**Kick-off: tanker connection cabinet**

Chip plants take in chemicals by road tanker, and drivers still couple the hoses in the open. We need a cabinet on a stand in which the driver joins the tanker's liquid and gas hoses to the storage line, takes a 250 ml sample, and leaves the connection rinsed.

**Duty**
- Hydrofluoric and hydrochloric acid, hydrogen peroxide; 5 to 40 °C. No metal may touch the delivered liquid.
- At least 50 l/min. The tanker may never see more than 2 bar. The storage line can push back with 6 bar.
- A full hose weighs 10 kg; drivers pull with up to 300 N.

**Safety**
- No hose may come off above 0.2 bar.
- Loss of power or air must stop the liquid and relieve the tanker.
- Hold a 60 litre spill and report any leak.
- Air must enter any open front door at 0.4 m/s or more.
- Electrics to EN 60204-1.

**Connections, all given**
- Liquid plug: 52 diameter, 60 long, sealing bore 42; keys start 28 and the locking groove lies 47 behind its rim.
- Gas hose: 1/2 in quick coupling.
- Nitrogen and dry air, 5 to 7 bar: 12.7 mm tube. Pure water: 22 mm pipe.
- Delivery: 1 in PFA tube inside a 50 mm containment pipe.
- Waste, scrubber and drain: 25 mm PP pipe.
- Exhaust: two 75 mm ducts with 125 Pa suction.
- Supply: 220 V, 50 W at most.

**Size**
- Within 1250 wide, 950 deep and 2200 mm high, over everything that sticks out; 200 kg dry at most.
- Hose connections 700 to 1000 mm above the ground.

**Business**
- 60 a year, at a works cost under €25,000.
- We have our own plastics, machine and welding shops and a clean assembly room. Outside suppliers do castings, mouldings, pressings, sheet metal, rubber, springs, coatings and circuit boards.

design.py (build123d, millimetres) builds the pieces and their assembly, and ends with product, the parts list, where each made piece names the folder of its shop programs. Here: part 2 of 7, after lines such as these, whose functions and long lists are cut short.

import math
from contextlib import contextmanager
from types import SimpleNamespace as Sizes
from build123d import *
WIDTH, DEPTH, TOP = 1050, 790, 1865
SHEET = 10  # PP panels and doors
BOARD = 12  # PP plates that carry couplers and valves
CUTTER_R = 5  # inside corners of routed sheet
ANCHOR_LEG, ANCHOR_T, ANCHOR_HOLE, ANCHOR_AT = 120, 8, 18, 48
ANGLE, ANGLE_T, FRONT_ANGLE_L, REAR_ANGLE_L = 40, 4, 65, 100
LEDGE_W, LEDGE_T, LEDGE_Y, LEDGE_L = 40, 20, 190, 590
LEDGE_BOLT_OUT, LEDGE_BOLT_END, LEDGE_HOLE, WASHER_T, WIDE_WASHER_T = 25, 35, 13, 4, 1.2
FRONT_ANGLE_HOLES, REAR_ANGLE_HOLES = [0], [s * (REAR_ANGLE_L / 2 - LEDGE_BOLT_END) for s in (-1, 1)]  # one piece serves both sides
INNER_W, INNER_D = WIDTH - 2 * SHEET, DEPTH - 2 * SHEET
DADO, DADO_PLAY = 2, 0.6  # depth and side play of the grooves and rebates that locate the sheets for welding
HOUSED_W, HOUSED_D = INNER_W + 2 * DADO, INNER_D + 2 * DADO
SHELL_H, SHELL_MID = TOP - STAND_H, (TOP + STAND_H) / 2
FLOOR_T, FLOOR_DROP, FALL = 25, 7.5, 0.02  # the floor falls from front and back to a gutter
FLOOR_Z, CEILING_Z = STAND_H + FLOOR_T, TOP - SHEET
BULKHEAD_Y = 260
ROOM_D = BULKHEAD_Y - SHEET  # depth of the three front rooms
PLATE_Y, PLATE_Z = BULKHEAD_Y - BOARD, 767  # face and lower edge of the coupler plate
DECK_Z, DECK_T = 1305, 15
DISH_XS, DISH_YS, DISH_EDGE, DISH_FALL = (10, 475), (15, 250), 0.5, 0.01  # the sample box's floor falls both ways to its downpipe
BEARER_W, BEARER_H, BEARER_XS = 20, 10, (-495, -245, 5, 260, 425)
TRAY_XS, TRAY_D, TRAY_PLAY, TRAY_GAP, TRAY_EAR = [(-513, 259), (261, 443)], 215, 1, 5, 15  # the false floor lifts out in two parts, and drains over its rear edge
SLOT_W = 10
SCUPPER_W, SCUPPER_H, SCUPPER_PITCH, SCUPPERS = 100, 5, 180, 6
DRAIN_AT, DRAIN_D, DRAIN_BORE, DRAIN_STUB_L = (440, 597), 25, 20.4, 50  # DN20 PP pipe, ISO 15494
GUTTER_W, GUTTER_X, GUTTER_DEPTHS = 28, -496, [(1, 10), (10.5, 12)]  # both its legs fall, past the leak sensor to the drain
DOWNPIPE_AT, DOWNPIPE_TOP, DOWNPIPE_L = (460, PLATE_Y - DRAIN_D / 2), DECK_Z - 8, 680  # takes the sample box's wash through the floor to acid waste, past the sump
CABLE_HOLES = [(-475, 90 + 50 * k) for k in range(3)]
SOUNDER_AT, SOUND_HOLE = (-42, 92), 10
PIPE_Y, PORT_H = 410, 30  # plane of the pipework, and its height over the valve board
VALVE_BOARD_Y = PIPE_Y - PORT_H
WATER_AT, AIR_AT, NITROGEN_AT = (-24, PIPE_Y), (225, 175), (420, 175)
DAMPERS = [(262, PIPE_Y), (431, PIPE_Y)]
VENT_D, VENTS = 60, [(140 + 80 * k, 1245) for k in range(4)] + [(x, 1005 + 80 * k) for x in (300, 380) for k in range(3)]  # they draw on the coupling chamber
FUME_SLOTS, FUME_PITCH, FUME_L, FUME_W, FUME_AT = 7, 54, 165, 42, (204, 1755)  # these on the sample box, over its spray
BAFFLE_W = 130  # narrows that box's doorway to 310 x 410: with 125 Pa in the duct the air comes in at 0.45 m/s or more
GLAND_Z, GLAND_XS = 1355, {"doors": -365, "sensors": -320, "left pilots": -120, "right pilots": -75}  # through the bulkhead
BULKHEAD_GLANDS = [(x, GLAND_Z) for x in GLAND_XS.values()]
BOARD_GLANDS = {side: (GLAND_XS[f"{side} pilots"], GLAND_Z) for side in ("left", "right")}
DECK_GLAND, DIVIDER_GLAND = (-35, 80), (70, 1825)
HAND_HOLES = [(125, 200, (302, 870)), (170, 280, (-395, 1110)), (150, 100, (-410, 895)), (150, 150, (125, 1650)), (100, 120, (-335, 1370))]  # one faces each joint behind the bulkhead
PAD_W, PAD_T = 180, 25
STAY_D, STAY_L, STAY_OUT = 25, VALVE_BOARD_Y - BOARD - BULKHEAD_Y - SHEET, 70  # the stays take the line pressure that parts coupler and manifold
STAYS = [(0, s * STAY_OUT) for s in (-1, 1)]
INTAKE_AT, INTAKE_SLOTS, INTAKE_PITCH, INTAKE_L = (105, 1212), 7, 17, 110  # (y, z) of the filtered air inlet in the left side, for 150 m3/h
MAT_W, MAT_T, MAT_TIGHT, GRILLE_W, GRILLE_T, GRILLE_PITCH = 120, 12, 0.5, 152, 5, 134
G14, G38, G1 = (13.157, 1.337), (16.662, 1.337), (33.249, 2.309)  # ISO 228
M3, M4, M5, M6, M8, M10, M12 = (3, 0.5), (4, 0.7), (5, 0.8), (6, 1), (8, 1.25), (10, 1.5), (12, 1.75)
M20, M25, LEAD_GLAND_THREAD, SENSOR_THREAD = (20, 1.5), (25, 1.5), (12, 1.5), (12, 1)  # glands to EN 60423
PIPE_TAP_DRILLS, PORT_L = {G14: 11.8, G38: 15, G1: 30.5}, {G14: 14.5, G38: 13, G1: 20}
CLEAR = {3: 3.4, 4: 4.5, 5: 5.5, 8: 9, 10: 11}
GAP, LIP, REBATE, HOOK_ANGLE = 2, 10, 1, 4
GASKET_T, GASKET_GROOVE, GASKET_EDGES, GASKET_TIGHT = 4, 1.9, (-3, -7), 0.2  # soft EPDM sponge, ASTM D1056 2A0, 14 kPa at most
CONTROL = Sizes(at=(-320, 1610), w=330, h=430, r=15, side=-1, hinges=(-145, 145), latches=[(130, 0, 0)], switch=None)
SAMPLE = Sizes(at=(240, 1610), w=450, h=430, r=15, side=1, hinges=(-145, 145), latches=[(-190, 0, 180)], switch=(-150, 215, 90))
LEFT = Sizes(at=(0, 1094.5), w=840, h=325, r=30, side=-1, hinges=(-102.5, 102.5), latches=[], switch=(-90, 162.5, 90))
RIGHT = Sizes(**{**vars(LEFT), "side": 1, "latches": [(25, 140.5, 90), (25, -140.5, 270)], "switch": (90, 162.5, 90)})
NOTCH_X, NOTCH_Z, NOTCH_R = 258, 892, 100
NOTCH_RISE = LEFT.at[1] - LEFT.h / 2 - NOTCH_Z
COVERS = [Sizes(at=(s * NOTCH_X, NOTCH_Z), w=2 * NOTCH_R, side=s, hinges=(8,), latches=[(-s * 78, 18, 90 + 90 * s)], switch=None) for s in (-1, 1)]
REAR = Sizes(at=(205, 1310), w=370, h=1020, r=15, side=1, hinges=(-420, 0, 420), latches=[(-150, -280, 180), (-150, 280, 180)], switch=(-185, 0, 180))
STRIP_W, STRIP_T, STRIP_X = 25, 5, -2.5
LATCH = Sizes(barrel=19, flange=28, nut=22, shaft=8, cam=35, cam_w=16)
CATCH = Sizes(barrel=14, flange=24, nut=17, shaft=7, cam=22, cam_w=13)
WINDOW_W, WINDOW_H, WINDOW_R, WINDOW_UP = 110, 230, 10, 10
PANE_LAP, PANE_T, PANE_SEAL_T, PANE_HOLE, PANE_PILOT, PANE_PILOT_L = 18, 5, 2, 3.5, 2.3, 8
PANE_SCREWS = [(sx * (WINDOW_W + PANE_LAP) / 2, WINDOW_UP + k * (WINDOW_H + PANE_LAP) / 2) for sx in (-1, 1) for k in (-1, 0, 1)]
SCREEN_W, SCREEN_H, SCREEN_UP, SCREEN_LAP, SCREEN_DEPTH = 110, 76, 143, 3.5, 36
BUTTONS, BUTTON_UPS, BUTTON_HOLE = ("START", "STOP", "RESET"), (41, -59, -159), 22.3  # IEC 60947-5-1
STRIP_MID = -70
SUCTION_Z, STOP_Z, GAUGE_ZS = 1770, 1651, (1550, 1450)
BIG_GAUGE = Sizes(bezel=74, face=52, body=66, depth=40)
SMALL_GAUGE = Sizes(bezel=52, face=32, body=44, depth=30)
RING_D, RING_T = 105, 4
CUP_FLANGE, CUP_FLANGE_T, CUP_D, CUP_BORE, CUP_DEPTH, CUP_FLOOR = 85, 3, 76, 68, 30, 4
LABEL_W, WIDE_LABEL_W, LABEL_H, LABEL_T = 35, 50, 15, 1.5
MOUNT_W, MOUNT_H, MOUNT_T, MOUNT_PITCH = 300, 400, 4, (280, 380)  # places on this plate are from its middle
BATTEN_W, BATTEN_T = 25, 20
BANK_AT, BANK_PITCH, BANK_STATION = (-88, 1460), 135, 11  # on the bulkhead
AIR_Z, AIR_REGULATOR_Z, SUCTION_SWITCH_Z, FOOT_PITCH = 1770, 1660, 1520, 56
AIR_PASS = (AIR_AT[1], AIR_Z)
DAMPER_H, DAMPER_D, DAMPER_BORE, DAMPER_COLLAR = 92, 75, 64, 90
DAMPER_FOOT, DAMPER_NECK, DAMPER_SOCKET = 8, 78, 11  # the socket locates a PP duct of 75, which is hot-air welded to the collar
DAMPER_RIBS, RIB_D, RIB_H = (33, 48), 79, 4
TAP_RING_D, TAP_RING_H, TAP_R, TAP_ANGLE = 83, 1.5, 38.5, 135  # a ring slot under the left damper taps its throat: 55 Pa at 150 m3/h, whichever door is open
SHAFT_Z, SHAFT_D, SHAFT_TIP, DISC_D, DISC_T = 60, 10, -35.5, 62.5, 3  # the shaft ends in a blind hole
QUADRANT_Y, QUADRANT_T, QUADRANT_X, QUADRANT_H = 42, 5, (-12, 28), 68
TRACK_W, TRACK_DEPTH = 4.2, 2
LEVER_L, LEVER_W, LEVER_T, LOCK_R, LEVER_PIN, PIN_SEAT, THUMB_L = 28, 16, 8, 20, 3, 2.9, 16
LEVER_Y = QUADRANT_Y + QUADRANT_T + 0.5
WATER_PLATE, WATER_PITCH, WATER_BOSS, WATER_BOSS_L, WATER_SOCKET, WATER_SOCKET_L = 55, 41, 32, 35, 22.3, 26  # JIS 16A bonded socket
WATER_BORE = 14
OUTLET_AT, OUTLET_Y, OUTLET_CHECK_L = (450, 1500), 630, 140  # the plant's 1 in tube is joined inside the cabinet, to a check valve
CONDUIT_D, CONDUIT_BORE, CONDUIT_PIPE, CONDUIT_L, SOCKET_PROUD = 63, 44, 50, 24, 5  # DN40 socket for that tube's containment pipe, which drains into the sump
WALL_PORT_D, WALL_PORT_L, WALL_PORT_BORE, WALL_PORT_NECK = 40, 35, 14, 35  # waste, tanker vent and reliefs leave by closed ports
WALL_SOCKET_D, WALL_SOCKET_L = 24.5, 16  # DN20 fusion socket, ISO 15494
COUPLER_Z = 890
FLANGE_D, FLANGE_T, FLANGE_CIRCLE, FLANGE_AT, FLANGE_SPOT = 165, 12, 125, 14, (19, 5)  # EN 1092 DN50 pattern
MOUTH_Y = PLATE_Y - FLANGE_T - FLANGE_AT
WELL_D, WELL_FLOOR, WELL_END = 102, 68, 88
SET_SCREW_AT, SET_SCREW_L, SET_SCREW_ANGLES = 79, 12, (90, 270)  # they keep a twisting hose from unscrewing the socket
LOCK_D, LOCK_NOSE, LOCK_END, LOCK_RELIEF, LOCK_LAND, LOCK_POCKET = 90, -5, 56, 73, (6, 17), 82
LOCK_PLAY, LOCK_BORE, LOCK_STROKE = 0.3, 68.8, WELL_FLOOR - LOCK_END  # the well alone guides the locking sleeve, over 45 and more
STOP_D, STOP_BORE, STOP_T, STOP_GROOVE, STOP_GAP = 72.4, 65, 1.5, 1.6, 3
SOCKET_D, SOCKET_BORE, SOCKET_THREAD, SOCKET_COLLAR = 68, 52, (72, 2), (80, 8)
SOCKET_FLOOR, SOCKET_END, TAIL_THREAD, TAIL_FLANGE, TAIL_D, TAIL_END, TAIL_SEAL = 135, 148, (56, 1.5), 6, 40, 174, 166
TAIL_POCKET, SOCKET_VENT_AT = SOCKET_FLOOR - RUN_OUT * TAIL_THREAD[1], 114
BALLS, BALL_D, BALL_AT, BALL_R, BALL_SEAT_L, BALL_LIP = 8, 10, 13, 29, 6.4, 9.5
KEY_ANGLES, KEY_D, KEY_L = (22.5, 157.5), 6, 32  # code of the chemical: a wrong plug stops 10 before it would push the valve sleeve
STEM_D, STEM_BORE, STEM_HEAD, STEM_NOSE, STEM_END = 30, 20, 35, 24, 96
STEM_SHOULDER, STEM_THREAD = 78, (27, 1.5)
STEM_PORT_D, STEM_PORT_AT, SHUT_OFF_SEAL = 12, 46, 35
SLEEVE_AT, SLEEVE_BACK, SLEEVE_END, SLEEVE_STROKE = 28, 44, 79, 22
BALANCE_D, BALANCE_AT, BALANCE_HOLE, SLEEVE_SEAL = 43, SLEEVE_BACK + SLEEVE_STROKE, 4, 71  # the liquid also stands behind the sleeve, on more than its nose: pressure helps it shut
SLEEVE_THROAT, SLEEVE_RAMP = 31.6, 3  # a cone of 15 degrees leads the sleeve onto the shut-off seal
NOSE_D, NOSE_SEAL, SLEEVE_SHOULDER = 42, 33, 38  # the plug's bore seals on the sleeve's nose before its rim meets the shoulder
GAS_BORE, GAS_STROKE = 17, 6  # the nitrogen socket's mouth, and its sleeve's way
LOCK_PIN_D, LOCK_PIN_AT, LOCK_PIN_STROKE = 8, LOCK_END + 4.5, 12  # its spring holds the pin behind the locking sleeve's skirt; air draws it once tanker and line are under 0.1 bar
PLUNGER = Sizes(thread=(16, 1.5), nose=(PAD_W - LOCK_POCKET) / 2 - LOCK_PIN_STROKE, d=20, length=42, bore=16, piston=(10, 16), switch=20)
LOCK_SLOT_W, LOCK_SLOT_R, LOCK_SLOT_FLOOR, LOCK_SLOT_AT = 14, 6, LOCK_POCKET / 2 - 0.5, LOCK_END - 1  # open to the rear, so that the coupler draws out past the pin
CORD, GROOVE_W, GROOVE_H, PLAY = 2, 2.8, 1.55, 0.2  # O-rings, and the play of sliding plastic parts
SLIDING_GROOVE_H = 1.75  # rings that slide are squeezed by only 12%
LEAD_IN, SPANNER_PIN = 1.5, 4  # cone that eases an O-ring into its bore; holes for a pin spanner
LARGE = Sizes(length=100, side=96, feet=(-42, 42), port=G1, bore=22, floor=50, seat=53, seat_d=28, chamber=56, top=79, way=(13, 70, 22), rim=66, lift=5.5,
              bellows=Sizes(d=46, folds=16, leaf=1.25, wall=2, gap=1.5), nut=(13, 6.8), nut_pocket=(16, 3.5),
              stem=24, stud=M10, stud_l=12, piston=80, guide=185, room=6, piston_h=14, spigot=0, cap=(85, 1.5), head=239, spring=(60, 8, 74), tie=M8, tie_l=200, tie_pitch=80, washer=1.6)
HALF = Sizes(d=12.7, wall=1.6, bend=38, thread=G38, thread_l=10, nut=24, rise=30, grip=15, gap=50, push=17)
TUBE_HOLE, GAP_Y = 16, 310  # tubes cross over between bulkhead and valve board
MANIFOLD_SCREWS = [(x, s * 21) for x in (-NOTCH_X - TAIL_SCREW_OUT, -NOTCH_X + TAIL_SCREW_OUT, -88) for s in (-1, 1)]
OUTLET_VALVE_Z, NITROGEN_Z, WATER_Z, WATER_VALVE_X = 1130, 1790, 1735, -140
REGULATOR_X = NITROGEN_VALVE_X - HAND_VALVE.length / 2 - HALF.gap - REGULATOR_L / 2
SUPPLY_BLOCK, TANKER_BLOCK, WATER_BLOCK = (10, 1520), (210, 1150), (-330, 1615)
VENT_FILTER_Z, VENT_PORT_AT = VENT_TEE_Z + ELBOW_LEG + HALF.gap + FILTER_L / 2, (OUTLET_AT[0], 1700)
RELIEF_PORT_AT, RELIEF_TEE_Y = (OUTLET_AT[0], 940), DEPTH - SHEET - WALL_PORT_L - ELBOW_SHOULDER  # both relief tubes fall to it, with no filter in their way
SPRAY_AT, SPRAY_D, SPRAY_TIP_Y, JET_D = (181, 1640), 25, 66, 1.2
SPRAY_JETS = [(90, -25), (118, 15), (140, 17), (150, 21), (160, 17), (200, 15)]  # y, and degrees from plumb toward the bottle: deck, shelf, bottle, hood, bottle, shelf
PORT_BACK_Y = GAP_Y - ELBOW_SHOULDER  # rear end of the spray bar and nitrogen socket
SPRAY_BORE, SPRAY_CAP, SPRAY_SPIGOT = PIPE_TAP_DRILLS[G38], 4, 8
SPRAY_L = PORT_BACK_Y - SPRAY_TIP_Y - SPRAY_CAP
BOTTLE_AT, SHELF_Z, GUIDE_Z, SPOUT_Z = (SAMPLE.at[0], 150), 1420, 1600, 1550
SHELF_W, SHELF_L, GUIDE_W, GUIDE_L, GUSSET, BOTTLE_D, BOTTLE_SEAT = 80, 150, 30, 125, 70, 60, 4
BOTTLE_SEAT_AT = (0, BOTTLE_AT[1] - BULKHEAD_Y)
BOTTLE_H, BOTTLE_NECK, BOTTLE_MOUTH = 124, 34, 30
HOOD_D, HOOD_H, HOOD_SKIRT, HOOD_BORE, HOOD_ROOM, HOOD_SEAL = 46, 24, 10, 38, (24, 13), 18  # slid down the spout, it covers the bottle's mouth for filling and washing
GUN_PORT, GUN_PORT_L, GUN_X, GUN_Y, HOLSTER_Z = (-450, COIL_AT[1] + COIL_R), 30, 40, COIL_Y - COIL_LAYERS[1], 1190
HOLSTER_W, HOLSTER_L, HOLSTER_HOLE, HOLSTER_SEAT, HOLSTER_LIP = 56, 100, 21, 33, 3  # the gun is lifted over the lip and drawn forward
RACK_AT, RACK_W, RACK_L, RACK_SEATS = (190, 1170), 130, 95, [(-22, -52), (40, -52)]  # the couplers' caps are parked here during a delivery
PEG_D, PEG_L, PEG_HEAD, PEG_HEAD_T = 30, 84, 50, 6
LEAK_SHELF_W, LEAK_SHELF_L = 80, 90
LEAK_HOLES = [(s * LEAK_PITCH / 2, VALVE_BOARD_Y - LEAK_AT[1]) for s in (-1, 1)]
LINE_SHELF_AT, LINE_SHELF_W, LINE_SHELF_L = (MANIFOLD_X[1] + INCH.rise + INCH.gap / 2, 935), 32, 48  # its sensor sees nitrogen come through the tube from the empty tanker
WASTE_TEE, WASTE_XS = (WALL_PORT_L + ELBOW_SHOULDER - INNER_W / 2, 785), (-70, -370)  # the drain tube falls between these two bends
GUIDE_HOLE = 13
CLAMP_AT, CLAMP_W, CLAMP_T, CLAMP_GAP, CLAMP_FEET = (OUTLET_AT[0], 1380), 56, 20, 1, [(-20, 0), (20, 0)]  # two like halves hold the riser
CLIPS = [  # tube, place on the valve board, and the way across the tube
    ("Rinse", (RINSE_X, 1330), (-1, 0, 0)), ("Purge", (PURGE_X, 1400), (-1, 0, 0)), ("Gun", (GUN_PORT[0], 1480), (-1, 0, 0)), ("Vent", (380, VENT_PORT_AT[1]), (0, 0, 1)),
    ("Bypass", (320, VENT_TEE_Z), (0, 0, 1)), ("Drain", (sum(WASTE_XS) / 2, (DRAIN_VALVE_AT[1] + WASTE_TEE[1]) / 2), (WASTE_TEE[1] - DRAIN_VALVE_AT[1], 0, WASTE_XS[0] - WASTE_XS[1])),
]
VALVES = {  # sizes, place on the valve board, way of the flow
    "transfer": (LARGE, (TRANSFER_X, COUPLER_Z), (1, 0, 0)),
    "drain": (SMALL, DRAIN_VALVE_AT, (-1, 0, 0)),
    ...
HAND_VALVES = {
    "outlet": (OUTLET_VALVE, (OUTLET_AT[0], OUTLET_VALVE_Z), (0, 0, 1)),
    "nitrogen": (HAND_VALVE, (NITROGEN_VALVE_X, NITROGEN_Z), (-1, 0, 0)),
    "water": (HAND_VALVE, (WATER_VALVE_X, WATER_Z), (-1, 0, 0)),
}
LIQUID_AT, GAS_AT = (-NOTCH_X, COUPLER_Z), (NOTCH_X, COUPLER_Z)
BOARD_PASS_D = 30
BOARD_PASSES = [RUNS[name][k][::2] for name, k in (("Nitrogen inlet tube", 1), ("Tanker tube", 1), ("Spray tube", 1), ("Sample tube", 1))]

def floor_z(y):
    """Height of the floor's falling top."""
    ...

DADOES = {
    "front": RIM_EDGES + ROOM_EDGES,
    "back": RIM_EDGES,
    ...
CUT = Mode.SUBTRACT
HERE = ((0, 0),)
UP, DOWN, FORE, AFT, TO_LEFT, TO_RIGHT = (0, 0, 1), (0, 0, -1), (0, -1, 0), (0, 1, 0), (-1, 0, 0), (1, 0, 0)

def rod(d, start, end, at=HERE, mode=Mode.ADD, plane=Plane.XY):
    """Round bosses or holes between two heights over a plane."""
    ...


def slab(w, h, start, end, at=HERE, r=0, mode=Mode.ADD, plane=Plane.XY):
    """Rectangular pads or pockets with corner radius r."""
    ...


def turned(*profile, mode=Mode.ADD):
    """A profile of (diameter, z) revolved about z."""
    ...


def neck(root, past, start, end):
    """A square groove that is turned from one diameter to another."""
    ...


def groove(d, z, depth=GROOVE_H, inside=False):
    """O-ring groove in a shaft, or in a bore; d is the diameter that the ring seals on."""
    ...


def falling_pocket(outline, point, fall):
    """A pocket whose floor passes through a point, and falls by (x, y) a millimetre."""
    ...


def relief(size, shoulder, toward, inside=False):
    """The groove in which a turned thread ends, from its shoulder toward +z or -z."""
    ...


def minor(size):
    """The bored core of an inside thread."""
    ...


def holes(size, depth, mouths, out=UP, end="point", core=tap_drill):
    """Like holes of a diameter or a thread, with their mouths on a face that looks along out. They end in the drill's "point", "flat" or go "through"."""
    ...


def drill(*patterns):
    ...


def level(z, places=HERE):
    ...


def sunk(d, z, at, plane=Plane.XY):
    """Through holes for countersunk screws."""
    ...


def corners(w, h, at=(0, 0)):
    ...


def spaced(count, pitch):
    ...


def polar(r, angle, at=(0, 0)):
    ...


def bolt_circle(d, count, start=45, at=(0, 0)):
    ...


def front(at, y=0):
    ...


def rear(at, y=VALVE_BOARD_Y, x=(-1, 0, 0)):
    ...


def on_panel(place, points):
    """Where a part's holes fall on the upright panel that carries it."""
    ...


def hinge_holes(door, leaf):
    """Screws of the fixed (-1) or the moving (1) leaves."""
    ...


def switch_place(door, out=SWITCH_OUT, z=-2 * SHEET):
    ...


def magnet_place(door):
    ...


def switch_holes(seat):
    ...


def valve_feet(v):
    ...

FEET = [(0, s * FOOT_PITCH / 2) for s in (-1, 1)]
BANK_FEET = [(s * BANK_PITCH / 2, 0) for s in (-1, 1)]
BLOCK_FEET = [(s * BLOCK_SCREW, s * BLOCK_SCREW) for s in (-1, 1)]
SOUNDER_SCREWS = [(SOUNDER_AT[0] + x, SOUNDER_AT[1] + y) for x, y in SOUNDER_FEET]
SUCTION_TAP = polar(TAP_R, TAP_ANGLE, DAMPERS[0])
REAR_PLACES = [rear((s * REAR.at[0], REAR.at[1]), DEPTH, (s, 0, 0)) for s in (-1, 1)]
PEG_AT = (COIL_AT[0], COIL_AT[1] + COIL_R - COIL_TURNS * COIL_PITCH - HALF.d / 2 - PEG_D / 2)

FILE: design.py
def make_anchor_plate():
    with BuildPart() as plate:
        with BuildSketch():
            Polygon((0, 0), (ANCHOR_LEG, 0), (0, ANCHOR_LEG), align=None)
        extrude(amount=ANCHOR_T)
        rod(ANCHOR_HOLE, 0, ANCHOR_T, [(ANCHOR_AT, ANCHOR_AT)], CUT)
    return plate.part


def ledge_angle(length, hole_y):
    with BuildPart() as angle:
        slab(ANGLE, length, 0, ANGLE_T, [(ANGLE / 2, 0)])
        slab(ANGLE_T, length, 0, ANGLE, [(ANGLE_T / 2, 0)])
        rod(LEDGE_HOLE, 0, ANGLE_T, [(LEDGE_BOLT_OUT, y) for y in hole_y], CUT)  # wide, for the shell's growth
    return angle.part


def make_front_angle():
    return ledge_angle(FRONT_ANGLE_L, FRONT_ANGLE_HOLES)


def make_rear_angle():
    return ledge_angle(REAR_ANGLE_L, REAR_ANGLE_HOLES)


# Shell

def opening(door, grow=0):
    with BuildSketch() as outline:
        RectangleRounded(door.w + 2 * grow, door.h + 2 * grow, door.r + grow)
    return outline.sketch


def dado(u, v):
    """The groove for a sheet's edge that spans u and v; its round ends lie beyond that edge."""
    w, h = u[1] - u[0], v[1] - v[0]
    with BuildSketch() as slot:
        with Locations((sum(u) / 2, sum(v) / 2)):
            SlotCenterToCenter(max(w, h), min(w, h) + DADO_PLAY, rotation=90 * (h > w))
    return slot.sketch


def dadoes(panel, face=0):
    """Cuts a panel's grooves into its top, or into its underside if that face is named."""
    for u, v in DADOES[panel]:
        extrude(Pos(0, 0, face) * dado(u, v), DADO if face else -DADO, dir=UP, mode=CUT)


def notched_opening(door, grow=0):
    """The coupling chamber's opening with its two hose notches."""
    sill = -door.h / 2 - grow
    with BuildSketch() as outline:
        add(opening(door, grow))
        with Locations(*[(s * NOTCH_X, NOTCH_Z - door.at[1]) for s in (-1, 1)]):
            Circle(NOTCH_R + grow)
            Rectangle(2 * (NOTCH_R + grow), NOTCH_R, align=(Align.CENTER, Align.MIN))
        fillet([v for v in outline.vertices() if abs(v.Y - sill) < 0.01 and abs(v.X) < door.w / 2 - door.r - 1], CUTTER_R)
    return outline.sketch


def make_front_panel():
    with BuildPart() as panel:
        slab(WIDTH, SHELL_H, -SHEET, 0, [(0, SHELL_MID)])
        dadoes("front", -SHEET)
        for door, outline in ((CONTROL, opening), (SAMPLE, opening), (LEFT, notched_opening)):
            extrude(Pos(*door.at) * outline(door), -SHEET, mode=CUT)
        for door in (CONTROL, SAMPLE, LEFT, RIGHT, *COVERS):
            rod(4, -SHEET, 0, on_panel(front(door.at), hinge_holes(door, -1)), CUT)
        rod(BIG_GAUGE.body + 0.5, -SHEET, 0, [(STRIP_MID, SUCTION_Z)], CUT)
        rod(CUP_D + 0.5, -SHEET, 0, [(STRIP_MID, STOP_Z)], CUT)
        rod(SMALL_GAUGE.body + 0.5, -SHEET, 0, [(STRIP_MID, z) for z in GAUGE_ZS], CUT)
    return panel.part


def make_back_panel():
    with BuildPart() as panel:  # service doors and outlets
        slab(WIDTH, SHELL_H, -SHEET, 0, [(0, SHELL_MID)])
        dadoes("back")
        for place in REAR_PLACES:
            slab(REAR.w, REAR.h, -SHEET, 0, on_panel(place, HERE), REAR.r, CUT)
            rod(4, -SHEET, 0, on_panel(place, hinge_holes(REAR, -1)), CUT)
        rod(CONDUIT_D + PLAY, -SHEET, 0, [OUTLET_AT], CUT)
        rod(WALL_PORT_NECK + PLAY, -SHEET, 0, [VENT_PORT_AT, RELIEF_PORT_AT], CUT)
    return panel.part


def side_sheet():
    """Places are (y, z)."""
    slab(HOUSED_D, SHELL_H, -SHEET, 0, [(DEPTH / 2, SHELL_MID)])
    dadoes("side")


def slots(count, pitch, length, at, thickness, w=SLOT_W):
    with BuildSketch() as row:
        with Locations(at), GridLocations(pitch, 0, count, 1):
            SlotOverall(length, w, rotation=90)
    extrude(row.sketch, -thickness, dir=UP, mode=CUT)


def make_left_side_panel():
    with BuildPart() as panel:
        side_sheet()
        slots(INTAKE_SLOTS, INTAKE_PITCH, INTAKE_L, INTAKE_AT, SHEET)
        rod(WALL_PORT_NECK + PLAY, -SHEET, 0, [(PIPE_Y, WASTE_TEE[1])], CUT)
    return panel.part


def make_right_side_panel():
    with BuildPart() as panel:
        side_sheet()
        mirror(about=Plane.XY, mode=Mode.REPLACE)
    return panel.part


def make_intake_frame():
    with BuildPart() as ring:
        slab(GRILLE_W, GRILLE_W, -MAT_T, 0, r=2 * CUTTER_R)
        slab(MAT_W, MAT_W, -MAT_T, 0, r=CUTTER_R, mode=CUT)
        rod(M4[0], -MAT_T, 0, corners(GRILLE_PITCH, GRILLE_PITCH), CUT)
    return ring.part


def make_filter_mat():
    with BuildPart() as mat:  # open-cell foam
        slab(MAT_W + 2 * MAT_TIGHT, MAT_W + 2 * MAT_TIGHT, -MAT_T, 0, r=CUTTER_R + MAT_TIGHT)
    return mat.part


def make_intake_grille():
    with BuildPart() as grille:
        slab(GRILLE_W, GRILLE_W, -GRILLE_T, 0, r=2 * CUTTER_R)
        slots(INTAKE_SLOTS, INTAKE_PITCH, INTAKE_L, (0, 0), GRILLE_T)
        rod(CLEAR[4], -GRILLE_T, 0, corners(GRILLE_PITCH, GRILLE_PITCH), CUT)
    return grille.part


def gutter_legs():
    """The two ends of each leg's bed."""
    points = [(GUTTER_X, PIPE_Y), (DRAIN_AT[0], PIPE_Y), DRAIN_AT]
    return [[Vector(*at, -FLOOR_DROP - depth) for at, depth in zip(points[k:], depths)] for k, depths in enumerate(GUTTER_DEPTHS)]


def make_floor():
    with BuildPart() as panel:
        slab(INNER_W, INNER_D, -FLOOR_T, 0, [(0, DEPTH / 2)])
        with BuildSketch(Plane.YZ) as valley:
            half, run = GUTTER_W / 2, FLOOR_DROP / FALL
            Polygon((PIPE_Y - half - run, 0), (PIPE_Y - half, -FLOOR_DROP), (PIPE_Y + half, -FLOOR_DROP), (PIPE_Y + half + run, 0), align=None)
        extrude(valley.sketch, WIDTH / 2, both=True, mode=CUT)
        for start, end in gutter_legs():
            a, b = Vector(start.X, start.Y), Vector(end.X, end.Y)
            with BuildSketch(mode=Mode.PRIVATE) as leg:
                SlotCenterPoint((a + b) / 2, b, GUTTER_W)
            falling_pocket(leg.sketch, start, (b - a).normalized() * (start.Z - end.Z) / (b - a).length)
        rod(DRAIN_D, -FLOOR_T, 0, [DRAIN_AT, DOWNPIPE_AT], CUT)
    return panel.part


def make_roof():
    with BuildPart() as panel:
        slab(HOUSED_W, HOUSED_D, -SHEET, 0, [(0, DEPTH / 2)])
        dadoes("roof", -SHEET)
        rod(M20[0], -SHEET, 0, [*CABLE_HOLES, AIR_AT, NITROGEN_AT], CUT)
        rod(SOUND_HOLE, -SHEET, 0, [SOUNDER_AT], CUT)
        rod(PANE_PILOT, -SHEET, PANE_PILOT_L - SHEET, SOUNDER_SCREWS, CUT)
        rod(DAMPER_BORE, -SHEET, 0, DAMPERS, CUT)
        rod(M5[0], -SHEET, 0, [SUCTION_TAP], CUT)
        rod(WATER_BOSS + 0.5, -SHEET, 0, [WATER_AT], CUT)
        rod(4, -SHEET, 0, corners(WATER_PITCH, WATER_PITCH, WATER_AT), CUT)
    return panel.part


def partition(thickness, y):
    """A wall from floor to roof, with scuppers that let the sump run through; y is its front face."""
    sill, top = floor_z(y), CEILING_Z + DADO
    slab(HOUSED_W, top - sill, -thickness, 0, [(0, (top + sill) / 2)])
    slab(SCUPPER_W, 2 * SCUPPER_H, -thickness, 0, [(x, sill) for x in spaced(SCUPPERS, SCUPPER_PITCH)], SCUPPER_H - 1, CUT)


def coupler_holes(thickness):
    rod(WELL_D + 0.5, -thickness, 0, [LIQUID_AT], CUT)
    rod(CLEAR[10], -thickness, 0, bolt_circle(FLANGE_CIRCLE, 4, at=LIQUID_AT), CUT)
    rod(SPRAY_D, -thickness, 0, [GAS_AT, GUN_PORT], CUT)
    rod(VENT_D, -thickness, 0, VENTS, CUT)


def make_bulkhead():
    with BuildPart() as panel:
        partition(SHEET, BULKHEAD_Y)
        dadoes("bulkhead")
        coupler_holes(SHEET)
        slots(FUME_SLOTS, FUME_PITCH, FUME_L, FUME_AT, SHEET, FUME_W)
        rod(SPRAY_D, -SHEET, 0, [SPRAY_AT], CUT)
        rod(TUBE_HOLE, -SHEET, 0, [(NITROGEN_AT[0], NITROGEN_Z), (BOTTLE_AT[0], SPRAY_AT[1])], CUT)
        for duty, at in zip(GLAND_XS, BULKHEAD_GLANDS):
            rod((M25 if duty == "sensors" else M20)[0], -SHEET, 0, [at], CUT)
        rod(5, -SHEET, 0, on_panel(front(BANK_AT), BANK_FEET), CUT)
    return panel.part


def make_coupler_plate():
    with BuildPart() as panel:
        slab(INNER_W, DECK_Z - DECK_T - PLATE_Z, -BOARD, 0, [(0, (DECK_Z - DECK_T + PLATE_Z) / 2)])
        dadoes("coupler plate")
        coupler_holes(BOARD)
        rod(PEG_D + PLAY, -BOARD, 0, [PEG_AT], CUT)
    return panel.part


PLUNGER_HOLE = holes(PLUNGER.thread, (PAD_W - WELL_D) / 2 + 1, [(PAD_W / 2, 0, MOUTH_Y + LOCK_PIN_AT - BULKHEAD_Y - SHEET)], TO_RIGHT, "through")


def make_coupler_pad():
    with BuildPart() as pad:
        slab(PAD_W, PAD_W, 0, PAD_T, r=2 * CUTTER_R)
        rod(WELL_D + 0.5, 0, PAD_T, mode=CUT)
        rod(M10[0], 0, PAD_T, bolt_circle(FLANGE_CIRCLE, 4), CUT)
        rod(STAY_D + PLAY, 0, PAD_T, STAYS, CUT)
        extrude(Pos(0, 0, PAD_T) * dado(*DADOES["pad"][0]), DADO, dir=DOWN, mode=CUT)
        drill(PLUNGER_HOLE)
    return pad.part


STAY_HOLE = holes(M8, 22, level(STAY_L))


def make_board_stay():
    with BuildPart() as stay:
        rod(STAY_D, 0, STAY_L)
        drill(STAY_HOLE)
    return stay.part


def valve_board_screws():
    places = [(x, COUPLER_Z + up) for x, up in MANIFOLD_SCREWS] + [at for _, at, _ in CLIPS]
    places += on_panel(rear((REGULATOR_X, NITROGEN_Z)), FEET) + on_panel(rear(CLAMP_AT), CLAMP_FEET)
    for v, at, flow in VALVES.values():
        places += on_panel(rear(at, x=flow), valve_feet(v))
    for _, at, flow in HAND_VALVES.values():
        places += on_panel(rear(at, x=flow), FEET)
    for at in (SUPPLY_BLOCK, TANKER_BLOCK, WATER_BLOCK):
        places += on_panel(rear(at), BLOCK_FEET)
    return places


def make_valve_board():
    with BuildPart() as panel:
        partition(BOARD, VALVE_BOARD_Y - BOARD)
        dadoes("valve board", -BOARD)
        for w, h, at in HAND_HOLES:
            slab(w, h, -BOARD, 0, [at], 4 * CUTTER_R, CUT)
        rod(SOCKET_D + 4, -BOARD, 0, [LIQUID_AT], CUT)
        rod(BOARD_PASS_D, -BOARD, 0, BOARD_PASSES, CUT)
        rod(CLEAR[10], -BOARD, 0, on_panel(rear(LIQUID_AT), STAYS), CUT)  # wide, as the stays are welded first
        rod(M20[0], -BOARD, 0, BOARD_GLANDS.values(), CUT)
        rod(5, -BOARD, 0, valve_board_screws(), CUT)
    return panel.part


def make_deck():
    with BuildPart() as panel:
        slab(HOUSED_W, ROOM_D + 2 * DADO, -DECK_T, 0, [(0, SHEET + ROOM_D / 2)])
        with BuildSketch(mode=Mode.PRIVATE) as dish:
            with Locations((DISH_XS[0], DISH_YS[0])):
                RectangleRounded(DISH_XS[1] - DISH_XS[0], DISH_YS[1] - DISH_YS[0], CUTTER_R, align=Align.MIN)
        falling_pocket(dish.sketch, (DISH_XS[0], DISH_YS[0], -DISH_EDGE), (DISH_FALL, DISH_FALL))
        dadoes("deck")
        rod(DRAIN_D, -DECK_T, 0, [DOWNPIPE_AT], CUT)
        rod(M20[0], -DECK_T, 0, [DECK_GLAND], CUT)
    return panel.part


def make_divider():
    with BuildPart() as panel:  # places are (y, z)
        slab(ROOM_D + 2 * DADO, CEILING_Z - DECK_Z + 2 * DADO, -SHEET, 0, [(SHEET + ROOM_D / 2, (CEILING_Z + DECK_Z) / 2)])
        rod(GUIDE_HOLE, -SHEET, 0, [AIR_PASS], CUT)
        rod(TUBE_HOLE, -SHEET, GROOVE_W - SHEET, [AIR_PASS], CUT)  # an O-ring keeps the sample box's spray from the electrics
        rod(LEAD_GLAND_THREAD[0], -SHEET, 0, [DIVIDER_GLAND], CUT)
        rod(5, -SHEET, 0, [(AIR_AT[1] + y, z) for _, y in FEET for z in (AIR_REGULATOR_Z, SUCTION_SWITCH_Z)], CUT)
    return panel.part


def false_floor(left, right):
    with BuildPart() as panel:
        slab(right - left, TRAY_D, 0, SHEET)
        slab(right - left - 2 * TRAY_EAR, 2 * TRAY_GAP, 0, SHEET, [(0, TRAY_D / 2)], TRAY_GAP - 1, CUT)
    return panel.part


def make_false_floor():
    return false_floor(*TRAY_XS[0])


def make_short_false_floor():
    return false_floor(*TRAY_XS[1])


def make_bearer():
    with BuildPart() as strip:
        slab(TRAY_D, BEARER_W, -BEARER_H / 2, BEARER_H / 2)
    return strip.part


def make_ledge():
    with BuildPart() as bar:
        slab(LEDGE_W, LEDGE_L, 0, LEDGE_T, [(LEDGE_W / 2, 0)])
        rod(M8[0], 0, LEDGE_T, [(LEDGE_BOLT_OUT, s * (LEDGE_L / 2 - LEDGE_BOLT_END)) for s in (-1, 1)], CUT)
    return bar.part


def make_batten():
    with BuildPart() as bar:
        slab(BATTEN_W, MOUNT_H, 0, BATTEN_T)
        rod(5, 0, BATTEN_T, [(0, s * MOUNT_PITCH[1] / 2) for s in (-1, 1)], CUT)
    return bar.part


def plain_tube(d, bore, length):
    with BuildPart() as pipe:
        rod(d, 0, length)
        rod(bore, 0, length, mode=CUT)
    return pipe.part


def make_drain_stub():
    return plain_tube(DRAIN_D, DRAIN_BORE, DRAIN_STUB_L)


def make_downpipe():
    return plain_tube(DRAIN_D, DRAIN_BORE, DOWNPIPE_L)


def shelf(w, length):
    """A small shelf that stands out along -y from the wall that it is let into."""
    with BuildSketch() as outline:
        with Locations((0, DADO)):
            Rectangle(w, length + DADO, align=(Align.CENTER, Align.MAX))
        fillet(outline.vertices().group_by(Axis.Y)[0], 2 * CUTTER_R)
    extrude(outline.sketch, -SHEET)


def make_bottle_shelf():
    with BuildPart() as plate:
        shelf(SHELF_W, SHELF_L)
        rod(BOTTLE_D + 1, -BOTTLE_SEAT, 0, [BOTTLE_SEAT_AT], CUT)
        rod(SLOT_W, -SHEET, 0, bolt_circle(BOTTLE_D - 2 * SLOT_W, 6, 0, BOTTLE_SEAT_AT), CUT)
    return plate.part


def make_shelf_gusset():
    with BuildPart() as plate:
        with BuildSketch():
            Polygon((0, 0), (0, -GUSSET), (SHEET, -GUSSET), (GUSSET, -SHEET), (GUSSET, 0), align=None)
        extrude(amount=SHEET / 2, both=True)
    return plate.part


def make_spout_guide():
    with BuildPart() as plate:
        shelf(GUIDE_W, GUIDE_L)
        rod(GUIDE_HOLE, -SHEET, 0, [BOTTLE_SEAT_AT], CUT)
    return plate.part


HOOD_HOLES = [holes(d, HOOD_SKIRT + depth, level(-HOOD_SKIRT), DOWN, end) for d, depth, end in ((GUIDE_HOLE, HOOD_H, "through"), (*HOOD_ROOM, "flat"), (HOOD_BORE, 0, "flat"))]
HOOD_VENTS = holes(5, 2, level(0, bolt_circle((BOTTLE_NECK + BOTTLE_MOUTH) / 2, 3)), DOWN, "flat")  # the bottle's air leaves over its rim and down inside the skirt


def make_bottle_hood():
    with BuildPart() as hood:  # z = 0 comes down on the bottle's rim
        rod(HOOD_D, -HOOD_SKIRT, HOOD_H)
        chamfer(hood.edges().group_by(Axis.Z)[-1], 8)
        drill(*HOOD_HOLES, HOOD_VENTS)
        groove(HALF.d, HOOD_SEAL, SLIDING_GROOVE_H, inside=True)
    return hood.part


def make_holster():
    with BuildPart() as plate:
        shelf(HOLSTER_W, HOLSTER_L)
        rod(HOLSTER_SEAT, -HOLSTER_LIP, 0, [(0, GUN_Y - PLATE_Y)], CUT)
        with BuildSketch():
            SlotCenterPoint((0, -HOLSTER_L), (0, GUN_Y - PLATE_Y), HOLSTER_HOLE)
        extrude(amount=SHEET, dir=DOWN, mode=CUT)
    return plate.part


def make_cap_rack():
    with BuildPart() as plate:
        shelf(RACK_W, RACK_L)
        for bore, at in zip((SOCKET_BORE, GAS_BORE), RACK_SEATS):
            rod(bore + 0.5, -SHEET, 0, [at], CUT)
    return plate.part


def make_line_sensor_shelf():
    with BuildPart() as plate:
        shelf(LINE_SHELF_W, LINE_SHELF_L)
        rod(SENSOR_THREAD[0], -SHEET, 0, [(0, -PORT_H)], CUT)
    return plate.part


def make_sensor_shelf():
    with BuildPart() as plate:
        shelf(LEAK_SHELF_W, LEAK_SHELF_L)
        rod(SENSOR_THREAD[0], -SHEET, 0, LEAK_HOLES, CUT)
    return plate.part


def make_hose_peg():
    with BuildPart() as peg:
        rod(PEG_D, -BOARD, PEG_L)
        rod(PEG_HEAD, PEG_L, PEG_L + PEG_HEAD_T)
        chamfer(peg.edges().group_by(Axis.Z)[0] + peg.edges().group_by(Axis.Z)[-1], 2)
    return peg.part


GUN_PORT_HOLE = holes(G38, GUN_PORT_L, level(GUN_PORT_L), UP, "through", minor)


def make_gun_port():
    with BuildPart() as port_tube:
        rod(SPRAY_D - PLAY, 0, GUN_PORT_L)
        chamfer(port_tube.edges().group_by(Axis.Z)[-1], 0.5)
        drill(GUN_PORT_HOLE)
    return port_tube.part


SPRAY_BAR_HOLES = [holes(G38, PORT_L[G38], level(0), DOWN),
                   *(holes(JET_D, SPRAY_D / 4, [(*polar(SPRAY_D / 2, aim - 90), PORT_BACK_Y - y)], (*polar(1, aim - 90), 0), "through") for y, aim in SPRAY_JETS)]  # jets


def make_spray_bar():
    with BuildPart() as bar:
        rod(SPRAY_D, 0, SPRAY_L)
        rod(SPRAY_BORE, 0, SPRAY_L, mode=CUT)
        drill(*SPRAY_BAR_HOLES)
    return bar.part


def make_spray_bar_cap():
    with BuildPart() as cap:
        rod(SPRAY_D, 0, SPRAY_CAP)
        rod(SPRAY_BORE - PLAY, -SPRAY_SPIGOT, 0)
        chamfer(cap.edges().group_by(Axis.Z)[0], 1)
    return cap.part


def gasket_band(outline, door, tight=0):
    return outline(door, GASKET_EDGES[0] + tight) - outline(door, GASKET_EDGES[1] - tight)


def stop_frame(outline, *doors):
    with BuildPart() as stop:
        extrude(outline(doors[0], LIP) - outline(doors[0], -LIP), -SHEET)
        extrude(outline(doors[0]), -REBATE, mode=CUT)
        extrude(gasket_band(outline, doors[0]), -REBATE - GASKET_GROOVE, mode=CUT)
        for door in doors:
            if door.switch:
                rod(3, -SHEET, 0, switch_holes(switch_place(door)), CUT)
    return stop.part


def gasket(outline, door):
    with BuildPart() as seal:  # pressed into its groove; the shut door squeezes it by 1.1
        extrude(gasket_band(outline, door, GASKET_TIGHT), GASKET_T)
    return seal.part


def make_control_stop_frame():
    return stop_frame(opening, CONTROL)


def make_sample_stop_frame():
    return stop_frame(opening, SAMPLE)


def make_sample_baffle():
    with BuildPart() as plate:
        slab(BAFFLE_W, SAMPLE.h, -SHEET, 0, r=CUTTER_R)
    return plate.part


def make_chamber_stop_frame():
    return stop_frame(notched_opening, LEFT, RIGHT)


def make_rear_stop_frame():
    return stop_frame(opening, REAR)


def make_control_gasket():
    return gasket(opening, CONTROL)


def make_sample_gasket():
    return gasket(opening, SAMPLE)


def make_chamber_gasket():
    return gasket(notched_opening, LEFT)


def make_rear_gasket():
    return gasket(opening, REAR)


# Doors

def door_holes(door, latch):
    rod(4, -SHEET, 0, hinge_holes(door, 1), CUT)
    if door.latches:
        rod(latch.barrel + 0.5, -SHEET, 0, [at[:2] for at in door.latches], CUT)
    if door.switch:
        rod(PANE_PILOT, -SHEET, PANE_PILOT_L - SHEET, switch_holes(magnet_place(door)), CUT)


def make_control_door():
    with BuildPart() as door:
        extrude(opening(CONTROL, -GAP), -SHEET)
        door_holes(CONTROL, LATCH)
        slab(SCREEN_W - 2 * SCREEN_LAP, SCREEN_H - 2 * SCREEN_LAP, -SHEET, 0, [(0, SCREEN_UP)], 4, CUT)
        rod(BUTTON_HOLE, -SHEET, 0, [(0, up) for up in BUTTON_UPS], CUT)
    return door.part


def make_sample_door():
    with BuildPart() as door:
        extrude(opening(SAMPLE, -GAP), -SHEET)
        door_holes(SAMPLE, LATCH)
        slab(WINDOW_W, WINDOW_H, -SHEET, 0, [(0, WINDOW_UP)], WINDOW_R, CUT)
        rod(PANE_PILOT, -SHEET, PANE_PILOT_L - SHEET, PANE_SCREWS, CUT)
    return door.part


def window_sheet(thickness):
    slab(WINDOW_W + 2 * PANE_LAP, WINDOW_H + 2 * PANE_LAP, -thickness, 0, [(0, WINDOW_UP)], WINDOW_R)
    rod(PANE_HOLE, -thickness, 0, PANE_SCREWS, CUT)


def make_window_pane():
    with BuildPart() as pane:
        window_sheet(PANE_T)
    return pane.part


def make_window_gasket():
    with BuildPart() as seal:
        window_sheet(PANE_SEAL_T)
        slab(WINDOW_W, WINDOW_H, -PANE_SEAL_T, 0, [(0, WINDOW_UP)], WINDOW_R, CUT)
    return seal.part


def make_rear_door():
    with BuildPart() as door:
        extrude(opening(REAR, -GAP), -SHEET)
        door_holes(REAR, LATCH)
    return door.part


def clear_door(leaf):
    with BuildPart() as door:
        extrude(opening(leaf, -GAP), -SHEET)
        split(bisect_by=Plane((leaf.side * GAP / 2, 0, 0), z_dir=(leaf.side, 0, 0)))
        door_holes(leaf, CATCH)
    return door.part


def make_left_clear_door():
    return clear_door(LEFT)


def make_right_clear_door():
    return clear_door(RIGHT)


def make_meeting_strip():
    with BuildPart() as strip:
        slab(STRIP_W, RIGHT.h - 2 * GAP, 0, STRIP_T)
    return strip.part

def make_notch_cover():
    r = NOTCH_R - GAP
    with BuildPart() as cover:
        with BuildSketch():
            with BuildLine():
                Polyline((r, 0), (r, NOTCH_RISE), (-r, NOTCH_RISE), (-r, 0))
                CenterArc((0, 0), r, 180, 180)
            make_face()
        extrude(amount=SHEET, dir=(0, 0, -1))
        door_holes(COVERS[1], CATCH)
    return cover.part


def label(w):
    with BuildPart() as plate:
        slab(w, LABEL_H, 0, LABEL_T, r=1)
    return plate.part


def make_label_plate():
    return label(LABEL_W)


def make_wide_label_plate():
    return label(WIDE_LABEL_W)


def make_gauge_ring():
    with BuildPart() as ring:
        rod(RING_D, 0, RING_T)
        chamfer(ring.edges().group_by(Axis.Z)[-1], 1)
        rod(BIG_GAUGE.body + 0.5, 0, RING_T, mode=CUT)
    return ring.part


def make_stop_cup():
    with BuildPart() as cup:  # shields the emergency stop from a passing hose
        rod(CUP_FLANGE, 0, CUP_FLANGE_T)
        chamfer(cup.edges().group_by(Axis.Z)[-1], 1)
        rod(CUP_D, -CUP_DEPTH - CUP_FLOOR, 0)
        rod(CUP_BORE, -CUP_DEPTH, CUP_FLANGE_T, mode=CUT)
        rod(BUTTON_HOLE, -CUP_DEPTH - CUP_FLOOR, 0, mode=CUT)
    return cup.part


# Roof fittings and outlets

SHAFT_HOLE = holes(SHAFT_D, DAMPER_D / 2 - SHAFT_TIP + PLAY, [(0, DAMPER_D / 2, SHAFT_Z)], AFT, "flat")


def make_damper_body():
    with BuildPart() as body:
        rod(DAMPER_D, 0, DAMPER_H)
        rod(DAMPER_COLLAR, 0, DAMPER_FOOT)
        rod(DAMPER_COLLAR, DAMPER_NECK, DAMPER_H)
        chamfer(body.edges().group_by(Axis.Z)[-1], 1.5)
        for z in DAMPER_RIBS:
            rod(RIB_D, z, z + RIB_H)
        rod(DAMPER_BORE, 0, DAMPER_H, mode=CUT)
        rod(TAP_RING_D, 0, TAP_RING_H, mode=CUT)
        rod(DAMPER_D + 0.4, DAMPER_H - DAMPER_SOCKET, DAMPER_H, mode=CUT)
        slab(DAMPER_COLLAR, SHEET, DAMPER_NECK, DAMPER_H, [(0, QUADRANT_Y + SHEET / 2)], mode=CUT)  # flat for the quadrant
        drill(SHAFT_HOLE)
    return body.part


def make_damper_disc():
    with BuildPart() as disc:
        rod(DISC_D, -DISC_T / 2, DISC_T / 2)
    return disc.part


def lever_pin_hole(across, z):
    return holes(PIN_SEAT, across, [(0, across / 2, z)], AFT, "through")


def disc_slot():
    with BuildSketch(Plane.YZ) as slot:
        SlotOverall(DISC_D + DISC_T, DISC_T + PLAY, rotation=90)
    return slot.sketch


def make_damper_shaft():
    with BuildPart() as shaft:
        rod(SHAFT_D - PLAY, SHAFT_TIP, LEVER_Y + LEVER_T)
        chamfer(shaft.edges().group_by(Axis.Z)[-1], 0.5)
        extrude(disc_slot(), SHAFT_D, both=True, mode=CUT)
        drill(lever_pin_hole(SHAFT_D, LEVER_Y + LEVER_T / 2))
    return shaft.part


def make_damper_quadrant():
    with BuildPart() as plate:
        slab(QUADRANT_X[1] - QUADRANT_X[0], QUADRANT_H, -QUADRANT_T, 0, [(sum(QUADRANT_X) / 2, DAMPER_H - QUADRANT_H / 2)], CUTTER_R)
        rod(SHAFT_D, -QUADRANT_T, 0, [(0, SHAFT_Z)], CUT)
        with BuildSketch(Plane.XY.offset(TRACK_DEPTH - QUADRANT_T)):  # the thumb screw's tip runs in this track, which ends its quarter turn
            SlotArc(CenterArc((0, SHAFT_Z), LOCK_R, 0, 90), TRACK_W)
        extrude(amount=TRACK_DEPTH, dir=(0, 0, -1), mode=CUT)
    return plate.part


def make_damper_lever():
    with BuildPart() as lever:
        with BuildSketch():
            with Locations(((LEVER_L - LEVER_W / 2) / 2, 0)):
                SlotOverall(LEVER_L + LEVER_W / 2, LEVER_W)
        extrude(amount=LEVER_T)
        rod(SHAFT_D, 0, LEVER_T, mode=CUT)
        rod(M4[0], 0, LEVER_T, [(LOCK_R, 0)], CUT)
        drill(lever_pin_hole(LEVER_W, LEVER_T / 2))
    return lever.part


WATER_PORT = holes(G38, PORT_L[G38], level(-WATER_BOSS_L), DOWN, "flat", minor)
WATER_SCREWS = corners(WATER_PITCH, WATER_PITCH)


def make_water_plate():
    with BuildPart() as plate:
        slab(WATER_PLATE, WATER_PLATE, 0, SHEET, r=CUTTER_R)
        sunk(4, SHEET, WATER_SCREWS)
        rod(WATER_BOSS, -WATER_BOSS_L, 0)
        chamfer(plate.edges().group_by(Axis.Z)[0], 1)
        rod(WATER_SOCKET, SHEET - WATER_SOCKET_L, SHEET, mode=CUT)
        chamfer(plate.edges().group_by(Axis.Z)[-1].sort_by(SortBy.LENGTH)[-1], 1)
        rod(WATER_BORE, -WATER_BOSS_L, 0, mode=CUT)
        drill(WATER_PORT)
    return plate.part


def make_containment_socket():
    with BuildPart() as socket_ring:
        rod(CONDUIT_D, -2 * SHEET, CONDUIT_L)
        chamfer(socket_ring.edges().group_by(Axis.Z)[-1], 1)
        rod(CONDUIT_BORE, -2 * SHEET, 0, mode=CUT)
        rod(CONDUIT_PIPE, 0, CONDUIT_L, mode=CUT)
    return socket_ring.part


WALL_PORT_THREAD = holes(G38, PORT_L[G38], level(WALL_PORT_L), UP, "flat", minor)


def make_wall_port():
    mouth = -SHEET - SOCKET_PROUD
    with BuildPart() as boss:
        rod(WALL_PORT_D, 0, WALL_PORT_L)
        rod(WALL_PORT_NECK, mouth, 0)
        chamfer(boss.edges().group_by(Axis.Z)[0] + boss.edges().group_by(Axis.Z)[-1], 1)
        rod(WALL_PORT_BORE, mouth, WALL_PORT_L, mode=CUT)
        rod(WALL_SOCKET_D, mouth, mouth + WALL_SOCKET_L, mode=CUT)
        drill(WALL_PORT_THREAD)
    return boss.part


# Liquid coupler: z runs from the mouth inward

FLANGE_BOLTS = level(FLANGE_AT, bolt_circle(FLANGE_CIRCLE, 4))
FLANGE_HOLES = [holes(*FLANGE_SPOT, FLANGE_BOLTS, DOWN, "flat"), holes(CLEAR[10], FLANGE_T, FLANGE_BOLTS, DOWN, "through")]
SET_SCREW_HOLES = [holes(M6, (WELL_D - SOCKET_THREAD[0]) / 2 + 1, [(*polar(WELL_D / 2, angle), SET_SCREW_AT)], (*polar(1, angle), 0), "through") for angle in SET_SCREW_ANGLES]


def lock_slot():
    with BuildSketch(Plane.XY.offset(LOCK_SLOT_AT)) as slot:
        with Locations((WELL_D / 2, 0)):
            RectangleRounded(WELL_D - 2 * LOCK_SLOT_FLOOR, LOCK_SLOT_W, LOCK_SLOT_R)
    return slot.sketch


def make_coupler_flange():
    with BuildPart() as flange:
        rod(FLANGE_D, FLANGE_AT, FLANGE_AT + FLANGE_T)
        rod(WELL_D, FLANGE_AT, WELL_END)
        chamfer(flange.edges().group_by(Axis.Z)[0] + flange.edges().group_by(Axis.Z)[-1], 1)
        rod(LOCK_D, FLANGE_AT, WELL_FLOOR, mode=CUT)
        rod(SOCKET_THREAD[0], WELL_FLOOR, WELL_END, mode=CUT)
        extrude(lock_slot(), WELL_END - LOCK_SLOT_AT, mode=CUT)
        drill(*FLANGE_HOLES, *SET_SCREW_HOLES)
    return flange.part


BALL_SEATS = [holes(d, depth, [(*polar(SOCKET_D / 2, angle), BALL_AT)], (*polar(1, angle), 0), end)  # the larger drill's point leaves a lip that keeps the ball in
              for angle in range(0, 360, 360 // BALLS)
              for d, depth, end in ((BALL_D + PLAY, BALL_SEAT_L, "point"), (BALL_LIP, (SOCKET_D - SOCKET_BORE) / 2 + 1, "through"))]
KEY_GROOVES = holes(KEY_D, KEY_L, level(0, [polar(SOCKET_BORE / 2, angle) for angle in KEY_ANGLES]), DOWN, "flat")
SOCKET_VENT = holes(3, (SOCKET_D - SOCKET_BORE) / 2 + 1, [(0, -SOCKET_D / 2, SOCKET_VENT_AT)], FORE, "through")  # drains the spring room and shows a leak


def make_socket_body():
    collar, collar_l = SOCKET_COLLAR
    with BuildPart() as body:
        turned((SOCKET_BORE + 2, 0), (SOCKET_D - 2, 0), (SOCKET_D, 1), (SOCKET_D, WELL_FLOOR), (SOCKET_THREAD[0], WELL_FLOOR + 2), (SOCKET_THREAD[0], WELL_END),
               (collar, WELL_END), (collar, WELL_END + collar_l), (SOCKET_D, WELL_END + collar_l), (SOCKET_D, SOCKET_END),
               (TAIL_THREAD[0], SOCKET_END), (TAIL_THREAD[0], TAIL_POCKET), (SOCKET_BORE, TAIL_POCKET), (SOCKET_BORE, 2))
        neck(STOP_BORE, SOCKET_D, LOCK_LAND[0] - STOP_GROOVE, LOCK_LAND[0])  # for the stop ring
        relief(SOCKET_THREAD, WELL_END, -1)
        relief(TAIL_THREAD, TAIL_POCKET, 1, inside=True)
        drill(*BALL_SEATS, KEY_GROOVES, SOCKET_VENT)
    return body.part


STEM_SOCKET = holes(STEM_THREAD, STEM_END - STEM_SHOULDER + 3, level(STEM_SHOULDER), DOWN)
TAIL_SPANNER = holes(SPANNER_PIN, TAIL_FLANGE / 2, level(SOCKET_END + TAIL_FLANGE, bolt_circle(TAIL_D + 20, 2, 0)))


def make_socket_tail():
    back, spigot = SOCKET_END + TAIL_FLANGE, BALANCE_D - PLAY
    with BuildPart() as tail:  # closes the body, carries stem and sleeve, and plugs into the manifold; its nose is dished, so that the liquid reaches all of the open sleeve's back
        turned((STEM_D, BALANCE_AT + LEAD_IN), (NOSE_D, BALANCE_AT), (spigot, BALANCE_AT), (spigot, SOCKET_FLOOR),
               (TAIL_THREAD[0] - 2, SOCKET_FLOOR), (TAIL_THREAD[0], SOCKET_FLOOR + 1), (TAIL_THREAD[0], SOCKET_END),
               (SOCKET_D, SOCKET_END), (SOCKET_D, back - 1), (SOCKET_D - 2, back), (TAIL_D - PLAY, back), (TAIL_D - PLAY, TAIL_END - 2), (TAIL_D - 2, TAIL_END),
               (LARGE.bore, TAIL_END), (LARGE.bore, STEM_SHOULDER), (STEM_D, STEM_SHOULDER))
        relief(TAIL_THREAD, SOCKET_END, -1)
        groove(BALANCE_D, SLEEVE_SEAL, SLIDING_GROOVE_H)
        groove(TAIL_D, TAIL_SEAL)
        drill(STEM_SOCKET, TAIL_SPANNER)
    return tail.part


def make_locking_sleeve():
    outside = LOCK_D - LOCK_PLAY
    with BuildPart() as sleeve:
        turned((LOCK_RELIEF, LOCK_NOSE), (outside - 2, LOCK_NOSE), (outside, LOCK_NOSE + 1), (outside, LOCK_END - 0.5), (outside - 1, LOCK_END), (LOCK_POCKET, LOCK_END),
               (LOCK_POCKET, LOCK_LAND[1]), (LOCK_BORE, LOCK_LAND[1]), (LOCK_BORE, LOCK_LAND[0] + 1), (SOCKET_D + 2, LOCK_LAND[0]), (LOCK_RELIEF, LOCK_LAND[0]))
    return sleeve.part


def make_stop_ring():
    with BuildPart() as ring:
        rod(STOP_D, -STOP_T, 0)
        rod(STOP_BORE, -STOP_T, 0, mode=CUT)
        slab(10, STOP_GAP, -STOP_T, 0, [(SOCKET_D / 2, 0)], mode=CUT)
    return ring.part


def make_valve_sleeve():
    nose, seat = NOSE_D - PLAY, SLEEVE_AT + (STEM_HEAD - SLEEVE_THROAT) / 2
    with BuildPart() as sleeve:
        turned((STEM_HEAD, SLEEVE_AT), (nose - 2, SLEEVE_AT), (nose, SLEEVE_AT + LEAD_IN), (nose, SLEEVE_SHOULDER), (SOCKET_BORE - PLAY, SLEEVE_SHOULDER),
               (SOCKET_BORE - PLAY, SLEEVE_END - 1), (SOCKET_BORE - 2, SLEEVE_END), (BALANCE_D + LEAD_IN, SLEEVE_END), (BALANCE_D, SLEEVE_END - LEAD_IN),
               (BALANCE_D, SLEEVE_BACK), (STEM_D, SLEEVE_BACK), (STEM_D, seat + SLEEVE_RAMP), (SLEEVE_THROAT, seat))
        groove(NOSE_D, NOSE_SEAL, SLIDING_GROOVE_H)
    return sleeve.part


STEM_WAY = holes(STEM_BORE, STEM_END - STEM_PORT_AT + STEM_PORT_D / 2 + 1, level(STEM_END))
STEM_PORTS = [holes(d, STEM_D, [(*polar(STEM_D / 2, angle), z)], (*polar(1, angle), 0), "through") for d, z in ((STEM_PORT_D, STEM_PORT_AT), (BALANCE_HOLE, BALANCE_AT)) for angle in (45, 135)]
